We make hygiene equipment and sell it to hospitals and clinics through medical catalogues.
We need a mobile robot that drives itself from room to room and disinfects with UV-C light and a dry mist of hydrogen peroxide.

1. Volume is 300 a year. The works cost should stay below €9,000 each.
2. UV-C: at least 200 W of ozone-free 253.7 nm lamps, shining all round, both at bed height (700 mm) and at 1,300 mm. Customers must be able to buy spare lamps anywhere.
3. Mist: 1.5 litres of solution per fill, released all round from above 1,600 mm.
4. With people in the room it cleans the air through H14 filters, at least 30 m³/h.
5. On the move it is at most 1,500 mm tall, so that staff see over it, and its lamps are safe from knocks. At work it is at most 2,100 mm tall.
6. It turns on the spot inside a 700 mm circle and weighs at most 80 kg.
7. It is ready to treat within 30 s of arriving.
8. Floors are level, with edges up to 3 mm. Speed is at least 0.8 m/s.
9. Supply is 24 V, with 400 W drawn at work for 2.5 hours. It must fit our present charging dock, whose two contacts are 118 mm above the floor and 108 mm apart, centre to centre.
10. Nothing that closes may press on a hand with more than 140 N. If a person walks in, the lamps go out without help from software. An emergency stop is in reach.
11. One person can push a dead robot away. The handle takes 150 N forward and 250 N down.
12. It works at 10 to 35 °C, in its own light and mist, and is wiped with disinfectant daily.
13. We have a machine shop, a sheet-metal shop and an assembly hall. Regular suppliers cover castings, mouldings and other plastics work, profiles, rubber, springs, coatings and electronics.

## Design

**What the brief fixes**

The mist must leave above 1,600 mm, yet the robot may be only 1,500 mm tall on the move, so the head has to rise. I take 1,310 mm shut and 1,840 mm at work, a stroke of 530 mm. The lamps must hide while it drives and stand clear when it works.

The load cases are 70 kg on the floor, 150 N and 250 N at the handle, a hand under the closing head, and 3 mm floor edges.

**Lamps at two heights, head and wheels**

| Question | Option | Result |
|---|---|---|
| Where do the lamps go? | All on the rising mast, in two tiers | Each tier takes 482 mm with its holders and the head 274 mm. At 2,100 mm the lowest lamp starts above 860 mm: no lamp at bed height |
| | Fixed lamps behind sliding shutters | The wall cuts off part of the light, and the shutters park where filters and controls belong |
| | **Three on the mast, six on turning drums** | Both heights lit; each drum shows either its skin or its lamps |
| How is the mast held? | Bolted to the lift nut | The drive can press with 440 N on a hand |
| | **Resting on the nut** | Only its own weight closes it |
| Which wheels? | Two driven wheels and one castor | The axle must move off centre. The 700 mm circle allows 77 mm, which is then the whole lever against tipping |
| | **Two sprung wheels in the middle, four castors** | Turns about its centre; castors stand about 150 mm ahead of and behind it |

**Nine tubes**

Nine standard T8 tubes of 25 W give 225 W. Three bays, 120° apart, each hold a drum with two tubes. Its pivot is 182 mm from the robot's axis. Half a turn brings the tube centres level with the shell's face, so about half of each tube stands free. The mast's three tubes face the gaps between the bays. They lie in pockets inside its 168 mm circle and so pass down through the deck.

The drums turn about upright axes, so their motors lift nothing. A 1 N·m worm gearmotor turns each and holds it without power.

**A head that closes by its own weight**

A Tr16x4 screw lifts the mast on two size 15 rails. The motor's 0.8 N·m gives 2π × 0.35 × 0.8 / 0.004 = 440 N at 35 % efficiency. The mast and full head need about 100 N. Two pins keep the nut's carrier from turning. If a hand stops the mast, the carrier sinks away by up to 60 mm while a sensor stops the motor.

The runners stand 116 mm apart. A 50 N knock at the top, 0.94 m above them, puts about 47 / 0.116 = 405 N on each pair. The rails are rated at 11.4 kN.

The tank sits in the head, so no liquid crosses the lift. Nine mesh nozzles, 40° apart, plug in from outside.

**Grip on hospital floors**

Each wheel has two springs, pressed 11 mm at 5.1 N/mm: 112 N. With the unit's own 32 N, that puts 144 N on the floor, and the castors keep about 100 N each. A 50 mm castor at a 3 mm edge needs √(25² − 22²)/22 = 0.54 of its load, so two need about 110 N. The motors give 2 × 5 / 0.075 = 133 N at their rating.

Accelerating at 0.5 m/s² takes 35 N, and rolling about 14 N. The 8 mm chassis plate is steel: about 10 kg, at ankle height.

**Pieces and processes at 300 a year**

I allow €150,000 for an injection mould for one shell a metre tall. Over five years that is €100 a robot for a single cover. Formed sheet needs only cheap tools, so the covers are vacuum-formed, with rounded corners and routed openings.

| Pieces | Material | Process |
|---|---|---|
| Shells, chest, shoulder, skirt, bowl, dome | ASA, 3 mm | Vacuum-formed, routed |
| Flaps, bands, filter panels | ASA | Laser-cut, rolled hot |
| Chassis plate | Steel S235, 8 mm | Laser-cut, tapped, zinc-plated |
| Decks, drum plates | Aluminium 6061, 6 mm | Laser-cut, bored, tapped |
| Mast, spine, carriage, drum spines, posts | Aluminium 6063 | Extruded, sawn, drilled or tapped; spine and carriage also milled |
| Wheel carriers; drum pivots | Aluminium 6061 | Milled; turned |
| Trays, brackets | Aluminium 5052 | Laser-cut, folded |
| Reflectors | Bright aluminium 1050, 0.5 mm | Laser-cut, hemmed, folded |
| Tank | HDPE | Rotationally moulded |
| Nozzles, filler neck | PVC | Turned |

HDPE, PVC and FKM rubber meet the peroxide. Long aluminium pieces are extruded because screw ports and pockets then come with the section.

**Bought parts**

The main ones are the wheel gearmotors with brakes, castors, rails, screw, lift and flap motors, battery, computer, lidar, camera, radars, safety relay, ballasts, tubes, blowers, filters and mist discs.

**Wiring past the lift**

Two energy chains run in the mast's rear pockets, below the tubes. One carries six lamp leads, the other the head's supply. The drums' lamp leads pass through hollow pivots and twist by half a turn. The lamp ballasts' enable line runs through the relays of four radars.

**Assembly and service**

The chassis gets its castors, wheel units, skirt, battery and electronics. The tower is built apart, with spine, lift, mast and decks, and set on top. Covers follow, then the drums through their bays, the flap motors and the head. Nozzles, filters and tubes go in last, all from outside, so they also come out that way. The rear shell comes off for the battery and fuses, after the handle.

**Check against the brief**

- Cost: not costed, so the €9,000 isn't shown; quotes and our shop times must be added up before release. Formed covers, flat-cut plates and extrusions serve it.
- Lamps: met, 225 W of a standard type. The glass spans 481 to 894 mm and 1,115 to 1,527 mm. The dose in a room is to be tested.
- Mist: met by estimate, 1.5 litres below the tank's nozzle openings, released at about 1,790 mm. A wick that ended on its spring would stop about 8 mm above the tank's floor and leave roughly a fifth of a litre. So each wick has a 5 mm tail, which passes through the spring and ends 0.3 mm above the floor: 0.03 × 270 = 8 ml stay behind. How dry the tank runs, how fine the droplets are, and that no tail presses on a floor moulded too high, is to be tested.
- Air: to be tested; I expect 20 m³/h from each of two H14 filters.
- Height: met, 1,310 and 1,840 mm. Shut, all lamps are inside the body.
- Turning circle: met as drawn, 568 mm, set by the handle; open for the wider base. Mass: 70 kg as drawn. The larger battery takes 2.4 of the 10 kg left, and whether the wider base keeps to the other 7.6 kg is to be checked.
- Ready: met, 530/25 = 21 s for the lift and 4 s for the flaps.
- Speed: met, 1.0 m/s at 127 rpm. Edges of 3 mm: to be tested for grip, and again with the front castors moved. At 80 kg the rear pair would then carry (785 − 288) × 0.25 / 0.41 = 300 N and need 0.54 × 300 = 162 N, which is above the motors' rating and takes a grip of 162 / 288 = 0.56. So the wider base also needs larger rear castors or more spring force on the driven wheels; which of them has to be worked out. The skirt clears the floor by only 10 mm, so higher sills are out.
- Supply: met only with a new battery, 25.6 × 40 / 400 = 2.56 h. At 80 % health it is missed, with 0.8 × 2.56 = 2.05 h, so the battery must have 50 Ah: that still gives 2.56 h then, for about 2.4 kg more. At the drawn pack's density it grows from 6.4 to 8 litres. How these fit between the pillars and under the lower deck, or which denser pack does, has to be worked out, and 2.5 h at 10 °C tested. The dock's contact positions are met. But the rear bumper stands 11 mm proud of the robot's contacts: whether the dock's reach past it, and whether its charger suits this battery, is still to be asked.
- Hand: met by estimate, about 100 N under the head and 2 / 0.0775 = 26 N at a flap's edge. Both are to be measured.
- Person walking in: the radars cut the lamps without software. Three, at the front and 128° to each side, would overlap by only about 2° at the sides. So there are four, facing 90° apart, and their 130° fields overlap by 130 − 90 = 40°. The flap gearmotors begin 65° off the front pair's axes, just outside their view; only their saddles, below the radars' middle, reach 12° into it. The handle lugs lie behind the rear pair's faces, but the handle's aluminium bar crosses their view: it runs 1,024 to 1,049 mm up, about 40 mm in front of them, and their middles are at 1,041 mm. So toward the rear this is missed as drawn. These two must move above or below the bar, and where they fit has to be worked out. Coverage is to be tested. The stop button is on the chest's sloping top, 1,035 mm up and about half a metre from the handle, so it is in reach.
- Pushing: to be tested for the gearmotors' drag; a knob at the rear releases the brakes. With the wheels blocked, the 150 N forward is missed, because it tips the robot: 155 N·m against 687 × 0.13 = 89 N·m, since the front castors' wheels trail 16 mm behind their swivels. These castors must move forward in a wider base, until their wheels stand at least 0.25 m ahead of the middle: 155 / 687 = 0.23 m, and 0.5 × 0.01 / 0.25 = 0.02 m for the lean before the sprung wheels have drooped their 10 mm, with the weight taken as 0.5 m up. Whether the 700 mm circle allows that has to be worked out, and the tipping tested.
- Handle, 250 N down: not shown yet. Half the load, 125 N, acts 0.27 m from its two screws and makes 34 N·m. The bar sees about 32 MPa in bending, and 6063-T6 yields at 170 or more. Screws 18 mm apart would each have to hold up to 1.9 kN sideways, more than friction gives. So they stand 40 mm apart, in lugs 58 mm wide: 34 / 0.04 = 850 N, and 125 / 2 = 63 N of direct load, make 913 N. Tightened to 10 kN, a screw holds 1 kN at a friction of 0.1. That is under a tenth more, and the bar's twist isn't counted, so the joint has to be worked out with it, and the test must show that nothing slips.
- Climate and wiping: to be tested. ASA, coated aluminium and the tank's materials are chosen for it; the reflectors stay bare.

The model below doesn't have the wider base, its larger rear castors or stronger wheel springs, the larger battery and the rear radars' new places yet, and can't be released without them.

design.py (build123d, millimetres) builds the pieces and their assembly, and ends with product, the parts list, where each made piece names the folder of its shop programs. Its other words: bodies: what moves as one, the first standing still; joins: how the copies of a body hold; joints: a tree, each at 0 in the pose drawn; stops: copies that meet at the end of a range; couples: gears, screws, belts and cables; rolls: how it runs on the floor; springs: their two ends; cables: drawn only; order: each copy with the way it comes from, and how far; show: about six seconds of the product at work; along: threaded on before the wire is fixed; slings: cloth or cord fast to two bodies; carries: the load of its use; yearly: how many are made in a year; spec: the ratings, loads, sizes and flows of such a product; drives: what moves each axis; tools: tool points with their payload; unit: two parts of one bought reducer or screw. Part 1 of 5:

FILE: design.py
"""Self-driving UV-C and dry-mist disinfection robot, in its working state: head raised, flaps open.

The front looks toward -y. A bearing is an angle round the body, from the front toward +x.
"""
import math
from functools import cache

from build123d import *


# ---- Standard sizes
PITCH = {3: 0.5, 4: 0.7, 5: 0.8, 6: 1.0}  # ISO coarse threads
CLEAR = {3: 3.4, 4: 4.5, 5: 5.5, 6: 6.6}
LEAD_IN = 0.5  # at bores that something is pressed into
EDGE_BREAK = 0.3  # milled round the chassis plate and the slot liner's floor
SUNK = 2.24  # ISO 10642 head, in diameters
PANEL_HOLE = 22.3  # IEC 60947-5-1 panel hole
FLAT_SEAL, SEAL_SEAT = 1, 0.8  # a rubber gasket, free and squeezed
GLUE_LINE = 0.25

# ---- Skin. A profile is a list of corners (radius, height, fillet)
HEIGHT, STROKE = 1840, 530
WALL = 3
BASE_R, BODY_R, HEAD_R, NECK_R = 259, 208, 187, 84
SHELL_Z, SEAM_Z, SHOULDER_Z = 42, 1076, 1100
SIDE_SEAM = 0.6  # between the half shells
BAND_Z, BAND_H, BAND_T, BAND_RAMP = 118, 38, 1.5, 5
SHELL = [(247, SHELL_Z), (BASE_R, 52, 14),
         (BASE_R, BAND_Z - BAND_H / 2 - BAND_RAMP), (BASE_R - BAND_T, BAND_Z - BAND_H / 2),
         (BASE_R - BAND_T, BAND_Z + BAND_H / 2), (BASE_R, BAND_Z + BAND_H / 2 + BAND_RAMP),
         (BASE_R, 222, 60), (BODY_R, 325, 150), (BODY_R, SEAM_Z)]
WELL_Z, WELL_HOLE_R = 1086, 91
SHOULDER = [(BODY_R, SEAM_Z + 0.3), (BODY_R - 1.2, SHOULDER_Z, 12), (117, SHOULDER_Z, 6), (111, WELL_Z, 3), (0, WELL_Z)]
SLOT_Z, SLOT_H, SLOT_END = 249, 30, 75  # lidar slot: middle, height, bearing of its ends
SLOT_CORNER = 6
BUMPER_Z, BUMPER_H, BUMPER_T, BUMPER_END = 78.5, 23, 14, 55
BAYS = (-60, 60, 180)
BAY_Z, BAY_W, BAY_H, BAY_CORNER = 687.5, 161, 625, 3
PURIFIERS = (-120, 120)
HATCH_Z, HATCH_W, HATCH_H, HATCH_CORNER, HATCH_GAP, HATCH_SLIT = 416, 132, 68, 3, 0.5, 5
VENT_Z, VENT_D, VENT_PITCH, VENT_COUNT = 522, 5, 8, 11
CHEST_RIM, CHEST_HALF, CHEST_ROUND_Z, CHEST_DRAFT, CHEST_EDGE = 168, 104, 585, 3, 7
CHEST_FOOT, CHEST_FOOT_Z, CHEST_SWEEP_R, CHEST_CROWN_R = 215, 430, 5300, 190
BROW, BROW_Z, BROW_LEAN, CHEST_TOP_FALL = 244, 985, 30, 15
CHEST_SEAT_HALF, CHEST_SEAT_Z = CHEST_HALF - 0.2, CHEST_ROUND_Z + 1.1  # the shell's opening follows the chest's draft
CHEST_SEAM_Z, CHEST_SEAM_W, CHEST_SEAM_DEEP = 803, 1.5, 0.6  # the joint across the chest is a groove in one panel
STOP_Z, POWER_Z, PROBE_X, PROBE_Z = 1035, 903, -65, 545
CAMERA_Z, SLIT_W, SLIT_H = 660, 14, 80
HANDLE_Z, HANDLE_H, HANDLE_T, HANDLE_AT, HANDLE_R, HANDLE_TIP, HANDLE_BOLTS, HANDLE_EDGE = 1036, 25, 10, 105, 190, 32, 40, 3
SONARS = (-40, 0, 40), (140, 180, 220)  # in the front and the rear band
SONAR_D, CONTACT_AT, SOCKET_AT, SOCKET_D, RELEASE_AT = 18, (168, 192), 205, 16, 131
EYE_T, EYE_REACH, DISH_T = 1, 22, 1.5  # a contact's ring lug and spring washer
SHELL_SCREWS_AT = (-67, -59, 59, 67)  # flush and white, beside the bumpers' ends
BUMPER_LEAD_Z = 84

# ---- Frame
CHASSIS_Z, CHASSIS_T, CHASSIS_R = 70, 8, BASE_R - WALL - 0.1
FLOOR_Z = CHASSIS_Z + CHASSIS_T
DECK_T, PLATE_T = 6, 4
LOWER_Z, BAY_DECK_Z, TOP_Z = 264, 364, 1010
LOWER_TOP, BAY_DECK_TOP, TOP_TOP = LOWER_Z + DECK_T, BAY_DECK_Z + DECK_T, TOP_Z + DECK_T
LOWER_R, DECK_R, SHAFT_WAY_R = 230, BODY_R - WALL - 0.3, 106
PROFILE_W, PROFILE_D, PROFILE_PORTS, PORT_DEPTH = 40, 20, 20, 16  # 20 x 40 profile with 6 mm slots
PILLAR_X, PILLAR_Y, POST_R, RISER_R = 168, 106, 122, 125
POST_FACE = POST_R + PROFILE_D / 2
SPINE_FACE, SPINE_W, SPINE_D, SPINE_PORTS, SPINE_WALL, SPINE_PAD = 122, 90, 20, 36, 3, 6
SPINE_LAND, FACING = 1.5, 0.5  # milled off the spine beside its land, and off the carriage's back
SEAM_POSTS, SEAM_HALF, SEAM_PORT_R, SEAM_PORTS = (-90, 90), 15, 189, 12  # they back the shells' edges between the decks
SEAM_TAPE_T, SEAM_TAPE_ARC, SEAM_TAPE_AT = 3.5, 3.4, 2.3
SKIRT_Z, SKIRT_HOLE_R, SKIRT_BOLT_R = 10, 212, 219
SKIRT = [(239, SKIRT_Z), (234, CHASSIS_Z, 6), (0, CHASSIS_Z)]
BLOCK_W, BLOCK_D, BLOCK_H, BLOCK_BOLT_R = 24, 22, 14, 192
FRONT_BLOCKS, REAR_BLOCKS = (-84, -37, 37, 84), (150, 210)  # the rear pair only rests on the deck, so that the rear shell comes off from outside
LUG_W, LUG_D, LUG_H, LUG_BOLT_R, LUG_FACE, LUG_THREAD = 58, 26, 38, 182, 203, 12
WIPER_T, WIPER_R, SHOULDER_BOLT_R = 2, 106, 98
LOOM_D, LOOM_HOLE, LOOM_R, LOOM_X, TOP_WAY_R, TOP_WAY_X, FRONT_WAY_R = 20, 24.2, POST_R - 4, 42, 152, 28, 163  # bushed holes for the looms
SENSOR_WAYS_Y, SENSOR_WAY_D = (-40, -112), 7  # the lift switches' leads, through the lower and the top deck
BASE_WAYS, BASE_WAY_D = ((-90, 110), (90, 110), (-150, 185), (150, 185)), 56  # through the lower deck: bearing, radius

# ---- Running gear
WHEEL_D, WHEEL_W, TRACK, TYRE_T = 150, 36, 390, 12
GEAR_FACE, GEAR_D, GEAR_L, GEAR_BOSS, GEAR_PCD = 163, 56, 50, 32, 45
AXLE_D, HUB_L, KEY = 12, 24, 4  # DIN 6885 key
HUB_Z = TRACK / 2 - WHEEL_W / 2 - GEAR_FACE
CARRIER_WALL, CARRIER_DEEP, CARRIER_HALF, CARRIER_LOW = 8, 16, 36, 34
EAR_HALF, EAR_LOW, EAR_HIGH, EAR_T, CARRIER_FILLET = 68, 18, 125, 20, 7  # bushes 92 apart, their middle 146 above the floor: 1.6 to 1
GUIDE_D, GUIDE_SPAN, GUIDE_IN, BUSH_OD, BUSH_TIGHT, BUSH_L, BUMP = 12, 108, 4, 14, 0.06, 15, 10
GUIDE_L, GUIDE_THREAD = LOWER_Z - FLOOR_Z, 14
SLEEVE_D, SLEEVE_FLANGE, SLEEVE_LIP = 17.4, 24, 3
SPRING_Z = WHEEL_D / 2 + EAR_HIGH
SPRING_WIRE, SPRING_OD, SPRING_COILS, SPRING_FREE, SPRING_L = 2.5, 23, 9, 72, LOWER_Z - SLEEVE_LIP - SPRING_Z  # 5.1 N/mm, 56 N each; the castors keep three fifths of the weight
CASTOR_R, CASTORS_AT = 190, (-39, 39, -143, 143)  # as far out as they can swivel in the skirt, 115 to each side of the middle
CASTOR_PLATE, CASTOR_HOLES, CASTOR_TRAIL, CASTOR_D, CASTOR_T = 60, 48, 16, 50, 2
WHEEL_WAY = [(38, 38), (173, 38), (173, 79), (217, 79)]  # half of the chassis plate's notch, as far as the skirt follows it

# ---- Electrics in the base
BATTERY_L, BATTERY_W, BATTERY_H, BATTERY_Y = 260, 150, 165, 120
SHEET_T, STRAP_W, STRAP_BOLT_X, STRAP_END, PAD_T = 1.5, 36, 146, 155, 3
BATTERY_Z = FLOOR_Z + SHEET_T
STRAP_X, STRAP_H = BATTERY_L / 2 + 0.5, BATTERY_H + PAD_T - 0.8
STRAP = [(-STRAP_END, 0), (-STRAP_X, 0), (-STRAP_X, STRAP_H), (STRAP_X, STRAP_H), (STRAP_X, 0), (STRAP_END, 0)]
CRADLE_HALF = BATTERY_W / 2 + 2 * SHEET_T
CRADLE_LIP = 12  # the battery lifts over it, under the deck, and slides out at the rear
CRADLE = [(-CRADLE_HALF, CRADLE_LIP), (-CRADLE_HALF, 0), (CRADLE_HALF, 0), (CRADLE_HALF, CRADLE_LIP)]
UNIT_L, UNIT_W, UNIT_X, UNIT_Y, UNIT_HOLES, UNIT_FOOT = 130, 98, 73, -97, (118, 70), 3  # computer and wheel driver
SWITCHGEAR_X, SWITCHGEAR_Y, SWITCHGEAR_HOLES = 85, -194, 56  # contactor and safety relay
FUSE_AT, FUSE_R, FUSE_SIDE, FUSE_HOLES = 90, 182, -12, 76  # on the lower deck, in reach when the rear shell is off
LIDAR_R, LIDAR_W, LIDAR_BASE, LIDAR_HEAD_D, LIDAR_HOLES, LIDAR_Z = 212, 50, 35, 46, 40, 196
BRACKET_T, LIDAR_BRACKET_W = 3, 56
LIDAR_BRACKET = [(-240, LIDAR_Z - BRACKET_T), (-176, LIDAR_Z - BRACKET_T), (-176, FLOOR_Z), (-150, FLOOR_Z)]
LINER_Z, LINER_R, LINER_BACK, LINER_HALF, LINER_FLANGE = 231.5, 247, 68, 220, 80
LINER = [(-LINER_R, LINER_Z), (-LINER_BACK, LINER_Z), (-LINER_BACK, LOWER_Z - SHEET_T), (17 - LINER_BACK, LOWER_Z - SHEET_T)]
SPEAKER_X, SPEAKER_Y, SPEAKER_D, SPEAKER_HOLES = 90, -160, 46, 42
FOLD_T, CAMERA_BACK, CAMERA_HOLES, CAMERA_FOOT_X = 2, 190, 45, -34
SPINE_BACK = SPINE_FACE + SPINE_D
CAMERA_BRACKET = [(-42, -SPINE_BACK - FOLD_T), (-20, -SPINE_BACK - FOLD_T), (-20, -CAMERA_BACK), (12, -CAMERA_BACK)]

# ---- Tubes: T8 with G13 bases (IEC 60061)
TUBE_D, TUBE_L, TUBE_CAP, PIN_D, PIN_L, PIN_SPAN = 26, 437, 12, 2.4, 7.2, 12.7
HOLDER_W, HOLDER_T, HOLDER_FOOT, HOLDER_RISE, HOLDER_HOLES = 29, 10, 12, 22, 20
HOLDER_GAP, MIRROR_T, LEAD_HOLE, LEAD_X = TUBE_L + 0.6, 0.5, 4, 9
MIRROR_HEM = 3  # the reflectors' long edges are folded back, where hands change the tubes

# ---- Flap drums, about their pivots, with the tubes toward -y
PIVOT_R, FLAP_GAP, TUBE_X = 182, 3, 42
FLAP_W, FLAP_H = BAY_W - 2 * FLAP_GAP, BAY_H - 2 * FLAP_GAP
DRUM_L = FLAP_H - 2 * DECK_T
DRUM_NOSE, DRUM_BACK_T, DRUM_PAD_T, DRUM_PORT_Y = 40, 2, 3, 13
TAPE_T, TAPE_ARC, TAPE_AT = 1.1, 7, 17  # foam tape lets the flap grow 0.7 more than its spine
DRUM_MIRROR = [(75, -10), (60, 0), (24, 0), (7, -26), (-7, -26), (-24, 0), (-60, 0), (-75, -10)]
STUB_D, STUB_NECK, STUB_FLANGE, STUB_LIP, STUB_BOLT_R, FOOT_BORE = 15, 18, 32, 3, 12.5, 10
PIVOT_BEARING = (15, 24, 5, 26, 1.1)  # F6802: bore, outside, width, flange, its thickness
FOOT_SHOULDER, FOOT_L = BAY_Z - DRUM_L / 2 - BAY_DECK_TOP - PIVOT_BEARING[4], 19
HEAD_SHOULDER, HEAD_L, HEAD_BORE, HEAD_SET, SET_AT = 20, 41, 13, 35, 145
STOP_PIN_D, STOP_PIN_L, STOP_PIN_R, STOP_OVERRUN = 5, 32, 24, 3
WORM_Z, WORM_SHAFT, WORM_HOLES, WORM_MID = 1036, 6, (33, 18), -8.5
SADDLE_H, SADDLE_BOLT_X, SADDLE_Y = WORM_Z - FOLD_T - TOP_TOP, 52, (-13, 34)
SADDLE = [(-58, 0), (-40, 0), (-40, SADDLE_H), (40, SADDLE_H), (40, 0), (58, 0)]
SENSOR_L, SENSOR_W, SENSOR_H, SENSOR_HOLE_X, SENSOR_GAP = 20, 10, 8, -5, 0.8  # set to the stop pin by swivelling

# ---- Mast
MAST_Z, MAST_TOP, MAST_WALL, MAST_TUBES, MAST_TUBE_Z = 870, 1566, 2.2, (-120, 0, 120), 1321
POCKET_FLOOR, POCKET_HALF, POCKET_MOUTH, POCKET_T, POCKET_RIB = 46.5, 17, 40, 4, 9
POCKET_LIP = math.sqrt(NECK_R ** 2 - POCKET_MOUTH ** 2)
MAST_PORT_R, MAST_LOOM_R = 78, 58
MAST_MIRROR = [(35, -71), (POCKET_HALF - 0.8, -POCKET_FLOOR), (0.8 - POCKET_HALF, -POCKET_FLOOR), (-35, -71)]
MAST_MIRROR_L = 486

# ---- Lift
RAIL_L, RAIL_Z, RAIL_X, RAIL_PITCH, RAIL_W, RAIL_H, RAIL_SINK = 720, 640, 35, 60, 15, 15, 5.3  # size 15 profile rail
RUNNER_H, RUNNER_HOLES, RUNNER_SPAN = 28, 26, 116
BUFFER_D, BUFFER_H, BUFFER_X, BUFFER_Y, BUFFER_STUD = 20, 12, 45, -92, 6
LIMIT_L, LIMIT_W, LIMIT_X, LIMIT_OUT, LIMIT_HOLE_X = 32, 20, 18, 3, -8  # the limit switches lie 4 under the buffers, which give 2.6 at a stall
CARRIAGE_L, CARRIAGE_HALF, CARRIAGE_T, NOSE_HALF, NOSE_WALL = TOP_Z - LOWER_TOP - 2 * BUFFER_H - STROKE, 56, 8, 14, 5
CARRIAGE_Z, CARRIAGE_FACE = TOP_Z - BUFFER_H - CARRIAGE_L, SPINE_FACE - RUNNER_H
MAST_BOLTS_Z, ACCESS_D = (894, 924, 954, 984), 13
SCREW_D, SCREW_LEAD, SCREW_TOP, JOURNAL_D, JOURNAL_PITCH, TANG_D = 16, 4, 896, 10, 0.75, 8  # Tr16x4, core 11.5
NUT_D, NUT_FLANGE, NUT_LIP, NUT_L, NUT_PCD = 26, 46, 10, 36, 36
# The mast only rests on the nut's carrier. It closes by its own weight, under 120 N, stays behind on a hand, and can be raised by hand
NUT_PLATE_Z = MAST_Z - DECK_T
NUT_Z, NUT_PIN_D, NUT_PIN_L, NUT_PIN_R, NUT_FLOAT, LIFT_OFF = NUT_PLATE_Z - DECK_T, 8, 80, 55, 1, 60
NUT_CARRIER = [(58, -38, 8), (58, -18, 8), (16, 28, 8)]  # half of it
GUARD_D, GUARD_WALL, GUARD_L = 30, 2, 580  # covers the screw inside the mast
CHAIN_W, CHAIN_H, CHAIN_WALL, CHAIN_R, CHAIN_PITCH, CHAIN_LINKS = 27, 15, 2.25, 25, 16, 25  # energy chains
CHAIN_FIXED_Z, CHAIN_MOVING_Z, CHAIN_END_L, CHAIN_FOOT, CHAIN_BOLT_Y = 710, 950, 8, 3, 14
CHAIN_CHEEK, CHAIN_PIN_D, CHAIN_PIN_L, CHAIN_PIN_Y = 1.5, 5, 0.7, 14  # the end brackets' cheeks snap over the last links
CHAIN_MID = (CHAIN_FIXED_Z + CHAIN_MOVING_Z + math.pi * CHAIN_R - CHAIN_LINKS * CHAIN_PITCH) / 2 - CHAIN_PIN_Y  # the middle of their bends, with the mast up
MAST_WAY_Z, MAST_WAY_D, MAST_WAY_BORE, AIR_WAY_D = 1000, 20, 16, 24
LIFT_BEARING = (10, 26, 8)  # 7000, a pair
HOUSING_FLANGE, HOUSING_LIP, HOUSING_D, HOUSING_H, HOUSING_PILOT, HOUSING_SEAT, HOUSING_BORE = 68, 6, 46, 18, 40, 2, 23
HOUSING_BOLT_R, COVER_BOLT_R = 28.5, 18.5
LIFT_MOTOR_Z, LIFT_PLATE, LIFT_PLATE_HOLES, LIFT_PCD, LIFT_BOSS, LIFT_SHAFT = 220, 68, 55, 32, 25, 8
COUPLING_Z, COUPLING_D, COUPLING_L, COUPLING_SET = 228, 25, 32, 7

# ---- Purifiers and trays, radially from the robot's axis
FAN_W, FAN_T, FAN_HOLES, FAN_BORE, FAN_HUB = 60, 25, 50, 57, 31
CELL_R, CELL_L, CELL_W, CELL_H, CELL_HOLES, CELL_RIM = 166, 100, 58, 28, 86, 3
BLOWER_D, BLOWER_T, BLOWER_EYE, BLOWER_WHEEL, BLOWER_HOLES, BLOWER_MOUTH = 64, 30, 44, 54, 52, 38
FILTER_L, FILTER_W, FILTER_H = 94, 52, 45  # 0.12 m2 of medium: 20 m3/h at 320 Pa
DUCT_T, DUCT_HALF, DUCT_TOP, DUCT_BOLTS_Z, LATCH_AT, MAGNET_D, MAGNET_T = 1, 52, 578, (470, 550), 17, 8, 3
DUCT_LIP, DUCT_SEAL_W, DUCT_SEAL_T, DUCT_SEAL_AT, DUCT_LEAD_X, DUCT_LEAD_D = 26, 8, 3.5, 15, 34, 8
OUTLET_R, OUTLET_D = 158, 40  # the clean air goes down through the lower deck, cools the base, and leaves all round under the skirt
PLENUM_BOLT_Z, PLENUM_EDGE = 300, [(224, LOWER_TOP), (207, 305), (199.5, 330), (196.5, BAY_DECK_Z - 0.5)]  # its sides end just inside the flare
TRAY_HALF, TRAY_TOP, TRAY_BOLTS_Z = 66, 975, (625, 960)
TRAY_SLOT_Z, TRAY_SLOT_H = 623, 46
TRAY = [(-POST_FACE, TRAY_TOP), (-POST_FACE, DUCT_TOP), (-DECK_R, DUCT_TOP)][::-1]
BALLAST_L, BALLAST_W, BALLAST_H, BALLAST_Z, BALLAST_PITCH, BALLAST_HOLES, BALLAST_FOOT = 240, 38, 28, 820, 43, 228, 2
BOARD_T, CONTROL_W, CONTROL_H, CONTROL_Z, CONTROL_HOLES, BOARD_RISE = 1.6, 126, 170, 810, (116, 160), 10
LOWER_PLUGS = {"mast": -44.2, "purifiers": -29.4, "skirt": -17.1, "air": -3.6, "lift": 14.9, "coil": 33.4, "computer": 46.9}  # along the control board's edges
UPPER_PLUGS = {"lamps": -47, "left flap": -35.5, "rear flap": -20, "right flap": -4.5, "lift top": 8, "humidity": 18.5, "stop": 33, "supply": 47}
AIR_SENSOR_R, AIR_SENSOR_HOLES = 168, 60
RADAR_PLUG, RADAR_HOLES = (-52, 36), 42
PEG_D, PEG_INSET = 3, 4.6  # the computer's socket, Molex Micro-Fit 3.0, snaps into the board
RADARS = ((45, 146, -45), (135, 186, 0), (-135, 186, 0), (-45, 146, 45))  # bearing, radius, offset; they look through the covers, past the flap drives; the handle's bar still crosses the rear pair's view

# ---- Head
BOWL_Z, BOWL_RIM, DOME_RIM, DOME_TOP, DOME_SLOPE = MAST_TOP + DECK_T, 1731, 1749, 1811, 26
BOWL = [(0, BOWL_Z), (NECK_R - 0.5, BOWL_Z, 4), (NECK_R + 1.5, 1623, 60), (HEAD_R - 2, 1700, 50), (HEAD_R, BOWL_RIM)]
DOME_FLAT_R, DOME_EAVE_R = 76, HEAD_R - 0.5
DOME_FALL = math.tan(math.radians(DOME_SLOPE))
DOME = [(HEAD_R, DOME_RIM), (DOME_EAVE_R, DOME_TOP - (DOME_EAVE_R - DOME_FLAT_R) * DOME_FALL, 6), (DOME_FLAT_R, DOME_TOP, 40), (0, DOME_TOP)]
RING_R, RING_Z, RING_H, STATUS_AT, STATUS_D = 183.45, 1724, 28, 27, 12
NOZZLES, BOSS_AT_R, BOSS_H, BOSS_D, BOSS_FLARE, BOSS_EDGE = range(20, 360, 40), 128, 9, 60, 30, 5
NOZZLE_THREAD, NOZZLE_PITCH, NOZZLE_FLANGE, NOZZLE_SEAT, NOZZLE_LIP, NOZZLE_NOSE, NOZZLE_BORE, NOZZLE_MOUTH = 20, 1.5, 30, 2, 4, 18, 12, 16
JET_R, JET_D = 20, 3  # air jets round each nozzle
# Nozzle, disc, cup, wick and tube are one cartridge, which is pushed in from outside through a grommet in the dome and one in the tank
CUP_D, CUP_L, CUP_DEEP, CUP_THREAD_L, CUP_SOCKET, CUP_HOLE, DISC_LEAD_D = 24, 26, 15, 7, 8, 27, 5.5
MESH_D, MESH_T, SEAL_D, SEAL_BORE, SEAL_H, SEAL_SEAT_H = 16, 0.8, 18, 13, 4.4, 4  # the silicone ring holds the disc by both faces
WICK_D, WICK_TUBE_D, WICK_BORE, WICK_END, WICK_FLOOR, WICK_INLET = 8, 12, 8.5, 115, 1.5, 4
WICK_TAIL_D, WICK_TAIL_HOLE, WICK_REACH = 5, 5.6, 3.4  # the tail ends 0.3 above the tank's floor
WICK_SPRING_WIRE, WICK_SPRING_OD, WICK_SPRING_COILS, WICK_SPRING_FREE, WICK_SPRING_L = 0.4, 7.5, 3, 8, 4  # 0.8 N
NOZZLE_L, MESH_Z = CUP_DEEP - SEAL_SEAT_H, SEAL_SEAT_H / 2 - CUP_DEEP
CAP_R, CAP_T = 67.5, 2
CAP = [(CAP_R, DOME_TOP + 0.5), (CAP_R - 1.5, HEIGHT, 5), (0, HEIGHT)]
SHELF_Z, SHELF_R, SHELF_BOLT_R, TIE_R, DOME_BOLT_R = 1675, 133, 66, 127, 48
SHELF_TOP, TANK_PAD, TANK_PAD_T, TANK_PAD_SEAT, TANK_PAD_R = SHELF_Z + PLATE_T, 20, 6, 4, 87  # the pads take up the moulding's scatter
TANK_Z, TANK_R, TANK_H, TANK_EAVE, TANK_HUMP, TANK_HUMP_R = SHELF_TOP + TANK_PAD_SEAT, 120, 69, 39, 8, 56  # its shoulder falls as the dome does
GROMMET_HOLE, LEVEL_AT, LEVEL_L = 16, 80, 43
NECK_THREAD, NECK_PITCH, NECK_FLANGE, NECK_LIP, NECK_TOP, NECK_MOUTH, NECK_BORE, SPIGOT_D, NECK_HOLE = 60, 2, 70, 3, 1830, 52, 38, 44, 50
PLUG_D, PLUG_Z, PLUG_RELIEF, GASKET_T = 72, 1818, 4.15, 2
CLAMP_Z, CLAMP_HUB_R, CLAMP_ARM, CLAMP_HOLE = TANK_Z + TANK_H, 56, 20, 60
MIST_BOARD_R, MIST_BOARD_BOLT_R, MIST_BOARD_WAY, MIST_PLUG_R = 80, 64, 12, 73
MIST_PLUGS = {"supply": 200, "fan": 160, "light": 40, "level": 80, "lift-off": 280}  # bearings
STOP_WELL_D, STOP_WELL_FLANGE, STOP_WELL_DEEP, STOP_WELL_WALL = 42, 46, 6, 2  # the knob's rim stands 8 clear of it when latched


# ---- Places and shapes that many pieces use
OUT, IN, DOWN, HERE = Rot(90, 0, 0), Rot(-90, 0, 0), Rot(180, 0, 0), Location()
ON, UNDER = (Align.CENTER, Align.CENTER, Align.MIN), (Align.CENTER, Align.CENTER, Align.MAX)


def at(bearing, r=0.0, z=0.0, side=0.0):
    """A place at that bearing, radius and height; its -y looks outward."""
    return Rot(0, 0, bearing) * Pos(side, -r, z)


def grid(length, width=0.0, z=0.0):
    return [Pos(x, y, z) for x in sorted({-length / 2, length / 2}) for y in sorted({-width / 2, width / 2})]


def ring(r, count, start=0.0, z=0.0):
    return [at(start + 360 * k / count, r, z) for k in range(count)]


def on(*levels):
    """Every place of the last list on every place of the lists before it."""
    places = [HERE]
    for level in levels:
        places = [a * b for a in places for b in (level if isinstance(level, list) else [level])]
    return places


def rounded(corners):
    """A sketch through corners (x, y) or (x, y, fillet)."""
    area = sum(a[0] * b[1] - b[0] * a[1] for a, b in zip(corners, corners[1:] + corners[:1]))
    with BuildSketch() as sketch:
        Polygon(*[c[:2] for c in corners[::1 if area > 0 else -1]], align=None)
        for corner in corners:
            if len(corner) > 2 and corner[2] > 0:
                fillet(sketch.vertices().sort_by_distance(corner[:2])[0], corner[2])
    return sketch.sketch


def turn_at(line, k):
    """Degrees by which a line of corners turns left at corner k."""
    (ax, ay), (bx, by), (cx, cy) = (c[:2] for c in line[k - 1:k + 2])
    return (math.degrees(math.atan2(cy - by, cx - bx) - math.atan2(by - ay, bx - ax)) + 180) % 360 - 180


def beside(line, t, level=False):
    """The line that runs t to the left of a line of corners; level keeps its ends at their heights."""
    ways = [(Vector(*b[:2]) - Vector(*a[:2])).normalized() for a, b in zip(line, line[1:])]
    out = []
    for k, corner in enumerate(line):
        a, b = ways[max(k - 1, 0)], ways[min(k, len(ways) - 1)]
        shift = Vector(-a.Y - b.Y, a.X + b.X) * (t / (1 + a.dot(b)))
        if level and k in (0, len(ways)) and abs(a.Y) > 1e-6:
            shift = Vector(-t / a.Y, 0)
        radius = corner[2] - math.copysign(t, turn_at(line, k)) if len(corner) > 2 else 0
        out.append((corner[0] + shift.X, corner[1] + shift.Y, radius))
    return out


def wall(profile, t=WALL):
    """The section of a formed wall inside a profile."""
    return Plane.XZ * rounded(profile + beside(profile, t, True)[::-1])


def strip(line, t):
    """The section of a bent sheet to the left of a line; inside radius t."""
    bent = [line[0], *((*line[k], 2 * t if turn_at(line, k) > 0 else t) for k in range(1, len(line) - 1)), line[-1]]
    return rounded(bent + beside(bent, t)[::-1])


def hemmed(line, t, leg):
    """A strip whose two edges are folded back to the right of its line, in open hems of inside radius t that end where the line does."""
    ends = [(Vector(*tip), (Vector(*tip) - Vector(*root)).normalized()) for tip, root in (line[:2], line[:-3:-1])]
    starts = [tip - out * 2 * t for tip, out in ends]
    with BuildSketch() as section:
        add(strip([tuple(starts[0])[:2], *line[1:-1], tuple(starts[1])[:2]], t))
        for start, (_, out), side in zip(starts, ends, (1, -1)):
            back = Vector(-out.Y, out.X) * side
            with BuildLine():
                for r in (t, 2 * t):
                    ThreePointArc(start + back * (t - r), start + back * t + out * r, start + back * (t + r))
                Line(start, start - back * t)
                Polyline(start + back * 2 * t, start + back * 2 * t - out * leg, start + back * 3 * t - out * leg, start + back * 3 * t)
            make_face()
    return section.sketch


def spun(corners):
    """The half section (radius, height) of a round piece."""
    return Plane.XZ * rounded(corners)


def arc_section(r0, r1, z0, z1, bearing):
    return at(bearing - 90) * spun([(r0, z0), (r1, z0), (r1, z1), (r0, z1)])


def pierce(*patterns):
    """Upright holes right through the piece; each pattern is (places, diameter)."""
    with BuildSketch() as circles:
        for places, d in patterns:
            with Locations(*[(p.position.X, p.position.Y) for p in places]):
                Circle(d / 2)
    extrude(circles.sketch, amount=2 * HEIGHT, both=True, mode=Mode.SUBTRACT)


def bore(places, d, depth):
    """Holes that go in along -z of each place."""
    with Locations(*on(places, Pos(0, 0, 1))):
        Cylinder(d / 2, depth + 1, align=UNDER, mode=Mode.SUBTRACT)


def tap(places, d, depth):
    """Blind threads, drilled three pitches deeper."""
    core, drilled = (d - PITCH[d]) / 2, depth + 3 * PITCH[d]
    with BuildPart() as hole:
        revolve(spun([(0, 1), (d / 2, 1), (d / 2, -depth), (core, -depth), (core, -drilled), (0, -drilled - 0.6 * core)]), Axis.Z)
    with Locations(*places):
        add(hole.part, mode=Mode.SUBTRACT)


def sink(places, d, depth):
    """Clearance holes for ISO 10642 screws."""
    bore(places, CLEAR[d], depth)
    with Locations(*on(places, Pos(0, 0, 1))):
        Cone(0, SUNK * d / 2 + 1, SUNK * d / 2 + 1, align=UNDER, mode=Mode.SUBTRACT)


def lead_in(places, d, size=LEAD_IN):
    with Locations(*places):
        Cone(d / 2 - size, d / 2 + size, 2 * size, align=UNDER, mode=Mode.SUBTRACT)


def post(d, z0, z1, mode=Mode.ADD):
    with Locations((0, 0, z0)):
        Cylinder(d / 2, z1 - z0, align=ON, mode=mode)


def on_chest(x, z):
    """A place on the chest's crown; z looks out of it."""
    across = math.asin(x / CHEST_CROWN_R)
    reach = CHEST_SWEEP_R + CHEST_CROWN_R * (1 - math.cos(across))
    up = math.asin((z - CHEST_FOOT_Z) / reach)
    return Pos(x, reach * math.cos(up) - CHEST_FOOT - CHEST_SWEEP_R, z) * Rot(math.degrees(up), 0, 0) * Rot(0, 0, math.degrees(across)) * OUT


def on_brow(z):
    return Pos(0, (z - BROW_Z) * math.tan(math.radians(BROW_LEAN)) - BROW, z) * Rot(-BROW_LEAN, 0, 0) * OUT


def on_band(bearings, r=BASE_R):
    return [at(b, r, BAND_Z) * OUT for b in bearings]


# ---- Where the copies stand
AT = {}
AXLES = [at(b, GEAR_FACE, WHEEL_D / 2) * OUT for b in (90, -90)]  # left, right; z runs out along the axle
GUIDES = on([at(b, GEAR_FACE - GUIDE_IN) for b in (90, -90)], grid(GUIDE_SPAN))
CASTORS = [Pos(at(b, CASTOR_R, CHASSIS_Z).position) * Rot(0, 0, -90) for b in CASTORS_AT]  # trailing; their plates lie square to the radius
CASTOR_SEATS = [at(b, CASTOR_R, CHASSIS_Z) for b in CASTORS_AT]
PIVOTS = [at(b, PIVOT_R) for b in BAYS]
DRUMS = on(PIVOTS, Pos(0, 0, BAY_Z))
DRUM_ENDS = [Rot(0, 180, 0), HERE]  # foot, head
MAST_LAMPS = [at(b, POCKET_FLOOR + MIRROR_T, MAST_TUBE_Z) for b in MAST_TUBES]
DRUM_LAMPS = [Pos(x, -MIRROR_T, 0) * Rot(0, turn, 0) for x, turn in ((-TUBE_X, 0), (TUBE_X, 180))]
HOLDERS = [Pos(0, 0, HOLDER_GAP / 2), Pos(0, 0, -HOLDER_GAP / 2) * Rot(0, 180, 0)]
HOLDER_BOLTS = on(Pos(0, 0, HOLDER_T + HOLDER_FOOT / 2), grid(HOLDER_HOLES), OUT)
LAMP_BOLTS = on(HOLDERS, HOLDER_BOLTS)
LAMP_LEADS = [Pos(LEAD_X, 0, s * (HOLDER_GAP + HOLDER_T) / 2) * OUT for s in (1, -1)]
PORTS = grid(PROFILE_PORTS)
MAST_PORTS = ring(MAST_PORT_R, 3, 60)
MAST_LOOM = [at(180, MAST_LOOM_R)]
BOSS = at(0, BOSS_AT_R, DOME_TOP - (BOSS_AT_R - DOME_FLAT_R) * DOME_FALL) * Rot(DOME_SLOPE, 0, 0) * Pos(0, 0, BOSS_H)
BOSSES = [at(b) * BOSS for b in NOZZLES]
TANK_DEPTH = (BOSS.position.Z - TANK_Z - TANK_EAVE - (TANK_R + BOSS.position.Y) * DOME_FALL) * math.cos(math.radians(DOME_SLOPE))  # from a boss to the tank's shoulder
HANDLE_FEET = [at(b, 0, HANDLE_Z) for b in (HANDLE_AT, -HANDLE_AT)]
HANDLE_HOLES = on(HANDLE_FEET, grid(HANDLE_BOLTS))
FAN_BOLTS, STUB_BOLTS = grid(FAN_HOLES, FAN_HOLES), ring(STUB_BOLT_R, 3, 0)
BLOWER_BOLTS = [Pos(s * BLOWER_HOLES / 2, -s * BLOWER_HOLES / 2) for s in (-1, 1)]
NUT_PINS = [at(b, NUT_PIN_R) for b in BAYS[:2]]
SEAM_BOLTS = [at(0, SEAM_PORT_R + s * SEAM_PORTS / 2) for s in (-1, 1)]
CHAIN_BOLTS = on(Pos(0, CHAIN_BOLT_Y), PORTS)
CHAIN_ENDS = [at(180, PROFILE_D / 2 - POST_R, CHAIN_FIXED_Z) * OUT, at(0, POCKET_FLOOR, CHAIN_MOVING_Z) * OUT]  # on the post, on the mast
WORM = Rot(0, 0, -90) * DOWN
WORM_BOLTS = on(Pos(WORM_MID, 0, 0), grid(*WORM_HOLES))
RAIL_HOLES = [Pos((k - 5.5) * RAIL_PITCH, 0, 0) for k in range(12)]
UPRIGHT = IN * Rot(0, 0, -90)  # a rail's x runs up, its z toward the mast
LOOM_WAYS = [at(b, LOOM_R, 0, s * LOOM_X) for b in PURIFIERS for s in (-1, 1)] + [at(0, FRONT_WAY_R)]
TOP_WAYS = [at(b, TOP_WAY_R, 0, s * TOP_WAY_X) for b in PURIFIERS for s in (-1, 1)]
DISC_LEAD = Pos(CUP_D / 2, 0, DISC_LEAD_D / 2 + 0.2 - CUP_DEEP) * Rot(0, 90, 0)
VENTS = [Pos((i - (VENT_COUNT - 1) / 2) * VENT_PITCH, (k - (VENT_COUNT - 1) / 2) * VENT_PITCH) for k in range(VENT_COUNT) for i in range(VENT_COUNT)]

# chassis and running gear
AT["Chassis plate"] = [Pos(0, 0, CHASSIS_Z)]
AT["Castor plate"], AT["Castor fork"], AT["Castor wheel"] = CASTOR_SEATS, CASTORS, CASTORS
AT["Castor screw"] = on(CASTOR_SEATS, grid(CASTOR_HOLES, CASTOR_HOLES, -CASTOR_T), DOWN)
AT["Skirt screw"] = [at(b, SKIRT_BOLT_R, CHASSIS_Z - WALL) * DOWN for b in (0, 62, 118, 180, -118, -62)]
AT["Wheel gearbox"] = AT["Wheel motor"] = AT["Wheel shaft"] = AT["Wheel carrier"] = AXLES
AT["Wheel rim"] = AT["Tyre"] = on(AXLES, Pos(0, 0, HUB_Z))
AT["Wheel washer"] = on(AXLES, Pos(0, 0, HUB_Z + HUB_L))
AT["Wheel lock washer"] = on(AT["Wheel washer"], Pos(0, 0, 1.2))
AT["Wheel screw"] = on(AT["Wheel lock washer"], Pos(0, 0, 1.8))
AT["Gearbox screw"] = on(AXLES, ring(GEAR_PCD / 2, 4, 45, CARRIER_WALL))
AT["Guide post"] = AT["Rebound ring"] = on(GUIDES, Pos(0, 0, FLOOR_Z))
AT["Guide bush"] = on(GUIDES, [Pos(0, 0, WHEEL_D / 2 + EAR_HIGH), Pos(0, 0, WHEEL_D / 2 + EAR_LOW) * DOWN])
AT["Wheel spring"] = on(GUIDES, Pos(0, 0, SPRING_Z))
AT["Spring sleeve"] = on(GUIDES, Pos(0, 0, LOWER_Z))
AT["Guide foot screw"] = on(GUIDES, Pos(0, 0, CHASSIS_Z), DOWN)
AT["Guide top screw"] = on(GUIDES, Pos(0, 0, LOWER_TOP))
AT["Pillar"] = on(grid(2 * PILLAR_X, 2 * PILLAR_Y, FLOOR_Z), Rot(0, 0, 90))
AT["Pillar foot screw"] = on(AT["Pillar"], PORTS, Pos(0, 0, -CHASSIS_T), DOWN)
AT["Pillar top screw"] = on(AT["Pillar"], PORTS, Pos(0, 0, LOWER_TOP - FLOOR_Z))

# electrics in the base
AT["Battery cradle"] = [Pos(0, BATTERY_Y, FLOOR_Z)]
AT["Battery"] = AT["Battery strap"] = [Pos(0, BATTERY_Y, BATTERY_Z)]
AT["Battery pad"] = [Pos(0, BATTERY_Y, BATTERY_Z + BATTERY_H)]
STRAP_BOLTS = grid(2 * STRAP_BOLT_X, STRAP_W / 2)
AT["Strap screw"] = on(Pos(0, BATTERY_Y, BATTERY_Z + SHEET_T), STRAP_BOLTS)
AT["Computer"], AT["Wheel driver"] = [Pos(-UNIT_X, UNIT_Y, FLOOR_Z)], [Pos(UNIT_X, UNIT_Y, FLOOR_Z)]
AT["Safety relay"], AT["Contactor"] = [Pos(-SWITCHGEAR_X, SWITCHGEAR_Y, FLOOR_Z)], [Pos(SWITCHGEAR_X, SWITCHGEAR_Y, FLOOR_Z)]
AT["Unit screw"] = on(AT["Computer"] + AT["Wheel driver"], grid(*UNIT_HOLES, UNIT_FOOT)) + on(AT["Safety relay"] + AT["Contactor"], grid(SWITCHGEAR_HOLES, 0, UNIT_FOOT))
AT["Main fuse"] = [at(FUSE_AT, FUSE_R, LOWER_TOP, FUSE_SIDE)]
AT["Fuse screw"] = on(AT["Main fuse"], grid(FUSE_HOLES, 0, UNIT_FOOT))
AT["Lidar"] = [at(0, LIDAR_R, LIDAR_Z)]
AT["Lidar screw"] = on(AT["Lidar"], grid(LIDAR_HOLES, 0, -BRACKET_T), DOWN)
AT["Lidar bracket screw"] = on(Pos(0, LIDAR_BRACKET[-1][0] - 8, FLOOR_Z + BRACKET_T), grid(LIDAR_HOLES))
AT["Liner screw"] = [Pos(x, LINER[-1][0] - 6, LOWER_Z - SHEET_T) * DOWN for x in (-70, -45, 45, 70)]
AT["Speaker"] = [Pos(SPEAKER_X, SPEAKER_Y, LOWER_TOP)]
AT["Speaker screw"] = on(AT["Speaker"], grid(SPEAKER_HOLES, SPEAKER_HOLES, 2))

# tower
AT["Lower deck"], AT["Bay deck"], AT["Top deck"] = [Pos(0, 0, LOWER_Z)], [Pos(0, 0, BAY_DECK_Z)], [Pos(0, 0, TOP_Z)]
AT["Post"] = [at(b, POST_R, LOWER_TOP) for b in PURIFIERS]
AT["Riser"] = [at(b, RISER_R, LOWER_TOP) for b in BAYS]
SPINE_ENDS = on(at(0, SPINE_FACE + SPINE_D / 2, LOWER_TOP), grid(SPINE_PORTS))
AT["Tower foot screw"] = on(on(AT["Post"] + AT["Riser"], PORTS) + SPINE_ENDS, Pos(0, 0, -DECK_T), DOWN)
AT["Riser screw"] = on(AT["Riser"], PORTS, Pos(0, 0, BAY_DECK_TOP - LOWER_TOP))
AT["Tower top screw"] = on(on(AT["Post"], PORTS) + SPINE_ENDS, Pos(0, 0, TOP_TOP - LOWER_TOP))
AT["Seam post"] = [at(b) for b in SEAM_POSTS]
AT["Seam screw"] = on([Pos(0, 0, TOP_TOP)], AT["Seam post"], SEAM_BOLTS) + on(Pos(0, 0, BAY_DECK_Z), AT["Seam post"], SEAM_BOLTS, DOWN)
AT["Seam tape"] = on(AT["Seam post"], [at(s * SEAM_TAPE_AT) for s in (-1, 1)])
AT["Camera"] = [at(0, CAMERA_BACK, CAMERA_Z) * OUT]
AT["Camera screw"] = on(AT["Camera"], grid(0, CAMERA_HOLES, -FOLD_T), DOWN)
AT["Camera bracket screw"] = on(at(0, SPINE_BACK + FOLD_T, CAMERA_Z, CAMERA_FOOT_X) * OUT, grid(0, CAMERA_HOLES))

# lift
AT["Rail"] = on(at(0, SPINE_FACE, RAIL_Z), grid(2 * RAIL_X), UPRIGHT)
AT["Rail screw"] = on(AT["Rail"], RAIL_HOLES, Pos(0, 0, RAIL_H - RAIL_SINK))
AT["Runner"] = on(AT["Rail"], Pos(CARRIAGE_Z + CARRIAGE_L / 2 - RAIL_Z, 0, 0), grid(RUNNER_SPAN))
AT["Runner screw"] = on(AT["Runner"], grid(RUNNER_HOLES, RUNNER_HOLES, RUNNER_H + CARRIAGE_T))
AT["Mast bolt"] = [at(0, POCKET_FLOOR + NOSE_WALL, z) * OUT for z in MAST_BOLTS_Z]
LIFT_ENDS = [Pos(0, BUFFER_Y, LOWER_TOP), Pos(0, BUFFER_Y, TOP_Z) * DOWN]
AT["Lift buffer"] = on(LIFT_ENDS, grid(2 * BUFFER_X))
AT["Lift sensor"] = on(Pos(0, -LIMIT_OUT, 0), LIFT_ENDS, Pos(LIMIT_X, 0, 0))
AT["Lift sensor screw"] = on(AT["Lift sensor"], Pos(LIMIT_HOLE_X, 0, SENSOR_H - 3))
AT["Bearing housing"] = [Pos(0, 0, LOWER_TOP)]
AT["Housing screw"] = ring(HOUSING_BOLT_R, 4, 0, LOWER_TOP + HOUSING_LIP)
AT["Lift bearing outer"] = AT["Lift bearing inner"] = [Pos(0, 0, LOWER_TOP + HOUSING_SEAT + k * LIFT_BEARING[2]) for k in (0, 1)]
AT["Bearing cover"] = [Pos(0, 0, LOWER_TOP + HOUSING_H)]
AT["Cover screw"] = ring(COVER_BOLT_R, 4, 45, LOWER_TOP + HOUSING_H + PLATE_T)
AT["Lock nut"] = [Pos(0, 0, LOWER_TOP + HOUSING_SEAT) * DOWN]
AT["Coupling"] = [Pos(0, 0, COUPLING_Z)]
AT["Coupling screw"] = [Pos(d / 2 - 1 + 6, 0, COUPLING_Z + z) * Rot(0, 90, 0) for d, z in ((LIFT_SHAFT, COUPLING_SET), (TANG_D, COUPLING_L - COUPLING_SET))]
AT["Lift gearbox"] = AT["Lift motor"] = AT["Lift shaft"] = AT["Lift motor plate"] = [Pos(0, 0, LIFT_MOTOR_Z)]
AT["Lift motor screw"] = ring(LIFT_PCD / 2, 4, 45, LIFT_MOTOR_Z + PLATE_T)
AT["Lift standoff"] = on(grid(LIFT_PLATE_HOLES, LIFT_PLATE_HOLES, LOWER_Z), DOWN)
AT["Lift plate screw"] = on(grid(LIFT_PLATE_HOLES, LIFT_PLATE_HOLES, LIFT_MOTOR_Z), DOWN)
AT["Nut plate"] = [Pos(0, 0, NUT_PLATE_Z)]
AT["Nut carrier"] = AT["Lift nut"] = [Pos(0, 0, NUT_Z)]
AT["Lift nut screw"] = on(ring(NUT_PCD / 2, 4, 45, NUT_Z - NUT_LIP), DOWN)
AT["Nut pin"] = on(AT["Nut carrier"], NUT_PINS)
AT["Screw guard"] = [Pos(0, 0, NUT_PLATE_Z)]
AT["Nut plate screw"] = on(MAST_PORTS, Pos(0, 0, NUT_PLATE_Z), DOWN)
AT["Lift-off sensor"] = [Pos(0, NUT_CARRIER[-1][1] + SENSOR_GAP + SENSOR_W / 2, NUT_PLATE_Z) * DOWN]
AT["Lift-off sensor screw"] = on(AT["Lift-off sensor"], Pos(SENSOR_HOLE_X, 0, SENSOR_H - 3))
SIDES = [at(b) for b in PURIFIERS]
AT["Energy chain"] = SIDES
AT["Chain end"] = [side * end for end in CHAIN_ENDS for side in SIDES]
AT["Chain screw"] = on(AT["Chain end"], CHAIN_BOLTS, Pos(0, 0, CHAIN_FOOT))
AT["Mast bush"] = on(SIDES, at(0, POCKET_FLOOR, MAST_WAY_Z) * OUT)

# mast and tubes
AT["Mast reflector"] = [at(b, 0, MAST_TUBE_Z) for b in MAST_TUBES]
AT["Mast collar"] = [Pos(0, 0, MAST_TOP)]
AT["Collar screw"] = on(MAST_PORTS, Pos(0, 0, BOWL_Z))
LAMPS = on(DRUMS, DRUM_LAMPS) + MAST_LAMPS
AT["Lamp holder"] = on(LAMPS, HOLDERS)
AT["Holder screw"] = on(LAMPS, LAMP_BOLTS, Pos(0, 0, 3))
AT["UV tube"] = AT["Tube bases"] = on(LAMPS, Pos(0, -HOLDER_RISE, 0))

# flap drums
AT["Flap"] = AT["Drum spine"] = AT["Drum reflector"] = DRUMS
AT["Flap tape"] = on(DRUMS, Pos(0, -PIVOT_R, 0), [at(180 + s * TAPE_AT) for s in (-1, 1)])
AT["Drum plate"] = on(DRUMS, DRUM_ENDS, Pos(0, 0, DRUM_L / 2))
DRUM_PORTS = on(Pos(0, DRUM_PORT_Y, 0), grid(2 * TUBE_X))
AT["Drum plate screw"] = on(AT["Drum plate"], DRUM_PORTS, Pos(0, 0, DECK_T))
AT["Drum foot"], AT["Drum head"] = AT["Drum plate"][::2], AT["Drum plate"][1::2]
AT["Stub screw"] = on(AT["Drum plate"], STUB_BOLTS, Pos(0, 0, -STUB_LIP), DOWN)
AT["Stop pin"] = on(AT["Drum head"], Pos(STOP_PIN_R, 0, 0))
AT["Drum set screw"] = on(AT["Drum head"], at(SET_AT, WORM_SHAFT / 2 - 0.5 + 5, HEAD_SET), OUT)
AT["Pivot bearing outer"] = AT["Pivot bearing inner"] = on(PIVOTS, [Pos(0, 0, BAY_DECK_TOP), Pos(0, 0, TOP_TOP)])
AT["Motor saddle"] = on(PIVOTS, Pos(0, 0, TOP_TOP))
SADDLE_BOLTS = on(Pos(0, sum(SADDLE_Y) / 2, 0), grid(2 * SADDLE_BOLT_X))
AT["Saddle screw"] = on(AT["Motor saddle"], SADDLE_BOLTS, Pos(0, 0, FOLD_T))
AT["Flap gearbox"] = AT["Flap motor"] = on(PIVOTS, Pos(0, 0, WORM_Z), WORM)
AT["Flap shaft"] = on(AT["Flap gearbox"], Rot(0, 0, -SET_AT))
AT["Flap motor screw"] = on(AT["Flap gearbox"], WORM_BOLTS, Pos(0, 0, FOLD_T))
AT["Flap sensor"] = on(AT["Motor saddle"], Pos(0, 5, 0), grid(2 * STOP_PIN_R + STOP_PIN_D + SENSOR_W + 2 * SENSOR_GAP), Rot(0, 0, -90))
AT["Flap sensor screw"] = on(AT["Flap sensor"], Pos(SENSOR_HOLE_X, 0, SENSOR_H - 3))

# purifiers and trays
AT["Purifier duct"] = AT["Purifier plenum"] = AT["Filter panel"] = SIDES
AT["Duct seal"] = on(SIDES, [at(s * LATCH_AT, BODY_R - WALL - MAGNET_T - 0.1, BAY_DECK_TOP, s * DUCT_SEAL_AT) for s in (-1, 1)])
AT["Plasma cell"] = [at(b, CELL_R, BAY_DECK_TOP) for b in PURIFIERS]
AT["Cell screw"] = on(AT["Plasma cell"], grid(CELL_HOLES, 0, -DECK_T), DOWN)
AT["Filter"] = on(AT["Plasma cell"], Pos(0, 0, CELL_H))
AT["Blower case"] = AT["Blower wheel"] = on(AT["Plasma cell"], Pos(0, 0, -DECK_T - BLOWER_T))
AT["Purifier fan screw"] = on(AT["Blower case"], BLOWER_BOLTS, DOWN)
AT["Panel magnet"] = on(SIDES, [at(b, BODY_R - WALL - MAGNET_T - 0.1, HATCH_Z) * OUT for b in (-LATCH_AT, LATCH_AT)])
DUCT_BOLTS, TRAY_BOLTS, PLENUM_BOLTS = (on([at(0, POST_FACE, z) * OUT for z in levels], PORTS) for levels in (DUCT_BOLTS_Z, TRAY_BOLTS_Z, [PLENUM_BOLT_Z]))
AT["Slot nut"] = on(SIDES, PLENUM_BOLTS) + on(SIDES, DUCT_BOLTS + TRAY_BOLTS) + on(AT["Chain end"][:2], CHAIN_BOLTS)
AT["Duct screw"] = on(SIDES, DUCT_BOLTS, Pos(0, 0, DUCT_T))
AT["Plenum screw"] = on(SIDES, PLENUM_BOLTS, Pos(0, 0, DUCT_T))
AT["Tray screw"] = on(SIDES, TRAY_BOLTS, Pos(0, 0, BRACKET_T))
AT["Control tray"], AT["Ballast tray"] = SIDES[:1], SIDES[1:]
BALLASTS = [at(0, POST_FACE + BRACKET_T, BALLAST_Z, k * BALLAST_PITCH) * OUT for k in (-1, 0, 1)]
AT["Ballast"] = on(SIDES[1], BALLASTS)
BALLAST_BOLTS = [Pos(s * PROFILE_PORTS / 2, s * BALLAST_HOLES / 2) for s in (-1, 1)]  # the middle pair ends in the post's slots
AT["Ballast screw"] = on(AT["Ballast"], BALLAST_BOLTS, Pos(0, 0, BALLAST_FOOT))
CONTROL_SEATS = on(at(0, POST_FACE + BRACKET_T, CONTROL_Z) * OUT, grid(*CONTROL_HOLES))
AT["Control standoff"] = on(SIDES[0], CONTROL_SEATS)
AT["Control board"] = [at(PURIFIERS[0], POST_FACE + BRACKET_T + BOARD_RISE, CONTROL_Z) * OUT]
AT["Control board screw"] = on(AT["Control standoff"], Pos(0, 0, BOARD_RISE + BOARD_T))
AIR_SENSOR = at(0, AIR_SENSOR_R, DUCT_TOP + BRACKET_T)
AT["Air sensor"] = [SIDES[0] * AIR_SENSOR]
AT["Air sensor screw"] = on(AT["Air sensor"], grid(AIR_SENSOR_HOLES, 0, UNIT_FOOT))
AT["Presence radar"] = [at(b, r, TOP_TOP, side) for b, r, side in RADARS]
AT["Radar screw"] = on(AT["Presence radar"], grid(RADAR_HOLES, 0, UNIT_FOOT))

# covers and what they carry
AT["Shell screw"] = [at(b + half, BASE_R, CHASSIS_Z + CHASSIS_T / 2) * OUT for half in (0, 180) for b in SHELL_SCREWS_AT]
AT["Shell block"] = [at(b, 0, TOP_TOP) for b in FRONT_BLOCKS + REAR_BLOCKS]

AT["Block screw"] = on(AT["Shell block"][:len(FRONT_BLOCKS)], at(0, BLOCK_BOLT_R, BLOCK_H))
AT["Handle lug"] = on(HANDLE_FEET, Pos(0, 0, TOP_TOP - HANDLE_Z))
LUG_BOLTS = on(at(0, LUG_BOLT_R, LUG_H), grid(HANDLE_BOLTS))
AT["Lug screw"] = on(AT["Handle lug"], LUG_BOLTS)
AT["Handle spacer"] = on(HANDLE_HOLES, at(0, LUG_FACE), OUT)
AT["Handle screw"] = on(HANDLE_HOLES, at(0, BODY_R + HANDLE_T), OUT)
AT["Wiper ring"] = [Pos(0, 0, TOP_TOP)]
AT["Shoulder spacer"] = ring(SHOULDER_BOLT_R, 3, 0, TOP_TOP)
AT["Shoulder standoff"] = ring(SHOULDER_BOLT_R, 3, 0, TOP_TOP + WIPER_T)
AT["Shoulder screw"] = ring(SHOULDER_BOLT_R, 3, 0, WELL_Z)
AT["Bumper"] = [at(0), at(180)]
BUMPER_LEADS = on(AT["Bumper"], at(0, BASE_R, BUMPER_LEAD_Z), OUT)
AT["Sonar"] = on_band(SONARS[0] + SONARS[1])
AT["Charging contact"] = on_band(CONTACT_AT)
AT["Contact washer"] = on(on_band(CONTACT_AT, BASE_R - BAND_T - WALL - 0.1), DOWN)
AT["Contact lug"] = on(AT["Contact washer"], Pos(0, 0, 1.6 + 5.2))  # clamped between two nuts, so that no plastic lies in the joint
AT["Contact spring washer"] = on(AT["Contact lug"], Pos(0, 0, EYE_T))
AT["Contact nut"] = on(AT["Contact washer"], Pos(0, 0, 1.6)) + on(AT["Contact spring washer"], Pos(0, 0, DISH_T))
AT["Charging socket"] = on_band([SOCKET_AT])
AT["Socket nut"] = on(on_band([SOCKET_AT], BASE_R - BAND_T - WALL - 0.25), DOWN)
AT["Release housing"] = AT["Release knob"] = on_band([RELEASE_AT])
AT["Release nut"] = on(on_band([RELEASE_AT], BASE_R - BAND_T - WALL - 0.25), DOWN)
AT["Stop well"] = [on_brow(STOP_Z) * Pos(0, 0, GLUE_LINE)]
AT["Stop switch"] = AT["Stop knob"] = on(AT["Stop well"], Pos(0, 0, STOP_WELL_WALL - STOP_WELL_DEEP))
AT["Stop nut"] = on(AT["Stop well"], Pos(0, 0, -STOP_WELL_DEEP), DOWN)
AT["Power seal"] = [on_chest(0, POWER_Z)]
AT["Power button"] = AT["Power light"] = on(AT["Power seal"], Pos(0, 0, SEAL_SEAT))
AT["Power nut"] = on(AT["Power seal"], Pos(0, 0, -WALL - 0.5), DOWN)
AT["Humidity probe"] = [on_chest(PROBE_X, PROBE_Z)]
AT["Camera window"] = [Pos(0, on_chest(0, CAMERA_Z).position.Y + 0.4, CAMERA_Z) * Rot(2.5, 0, 0) * IN]

# head
AT["Fan frame"] = AT["Fan rotor"] = [Pos(0, 0, BOWL_Z + WALL + FAN_T) * DOWN]
AT["Mist fan screw"] = on(Pos(0, 0, BOWL_Z + WALL + FAN_T), FAN_BOLTS)
AT["Head spacer"] = ring(SHELF_BOLT_R, 3, 0, BOWL_Z)
AT["Head standoff"] = ring(SHELF_BOLT_R, 3, 0, BOWL_Z + WALL)
AT["Tank shelf"] = [Pos(0, 0, SHELF_Z)]
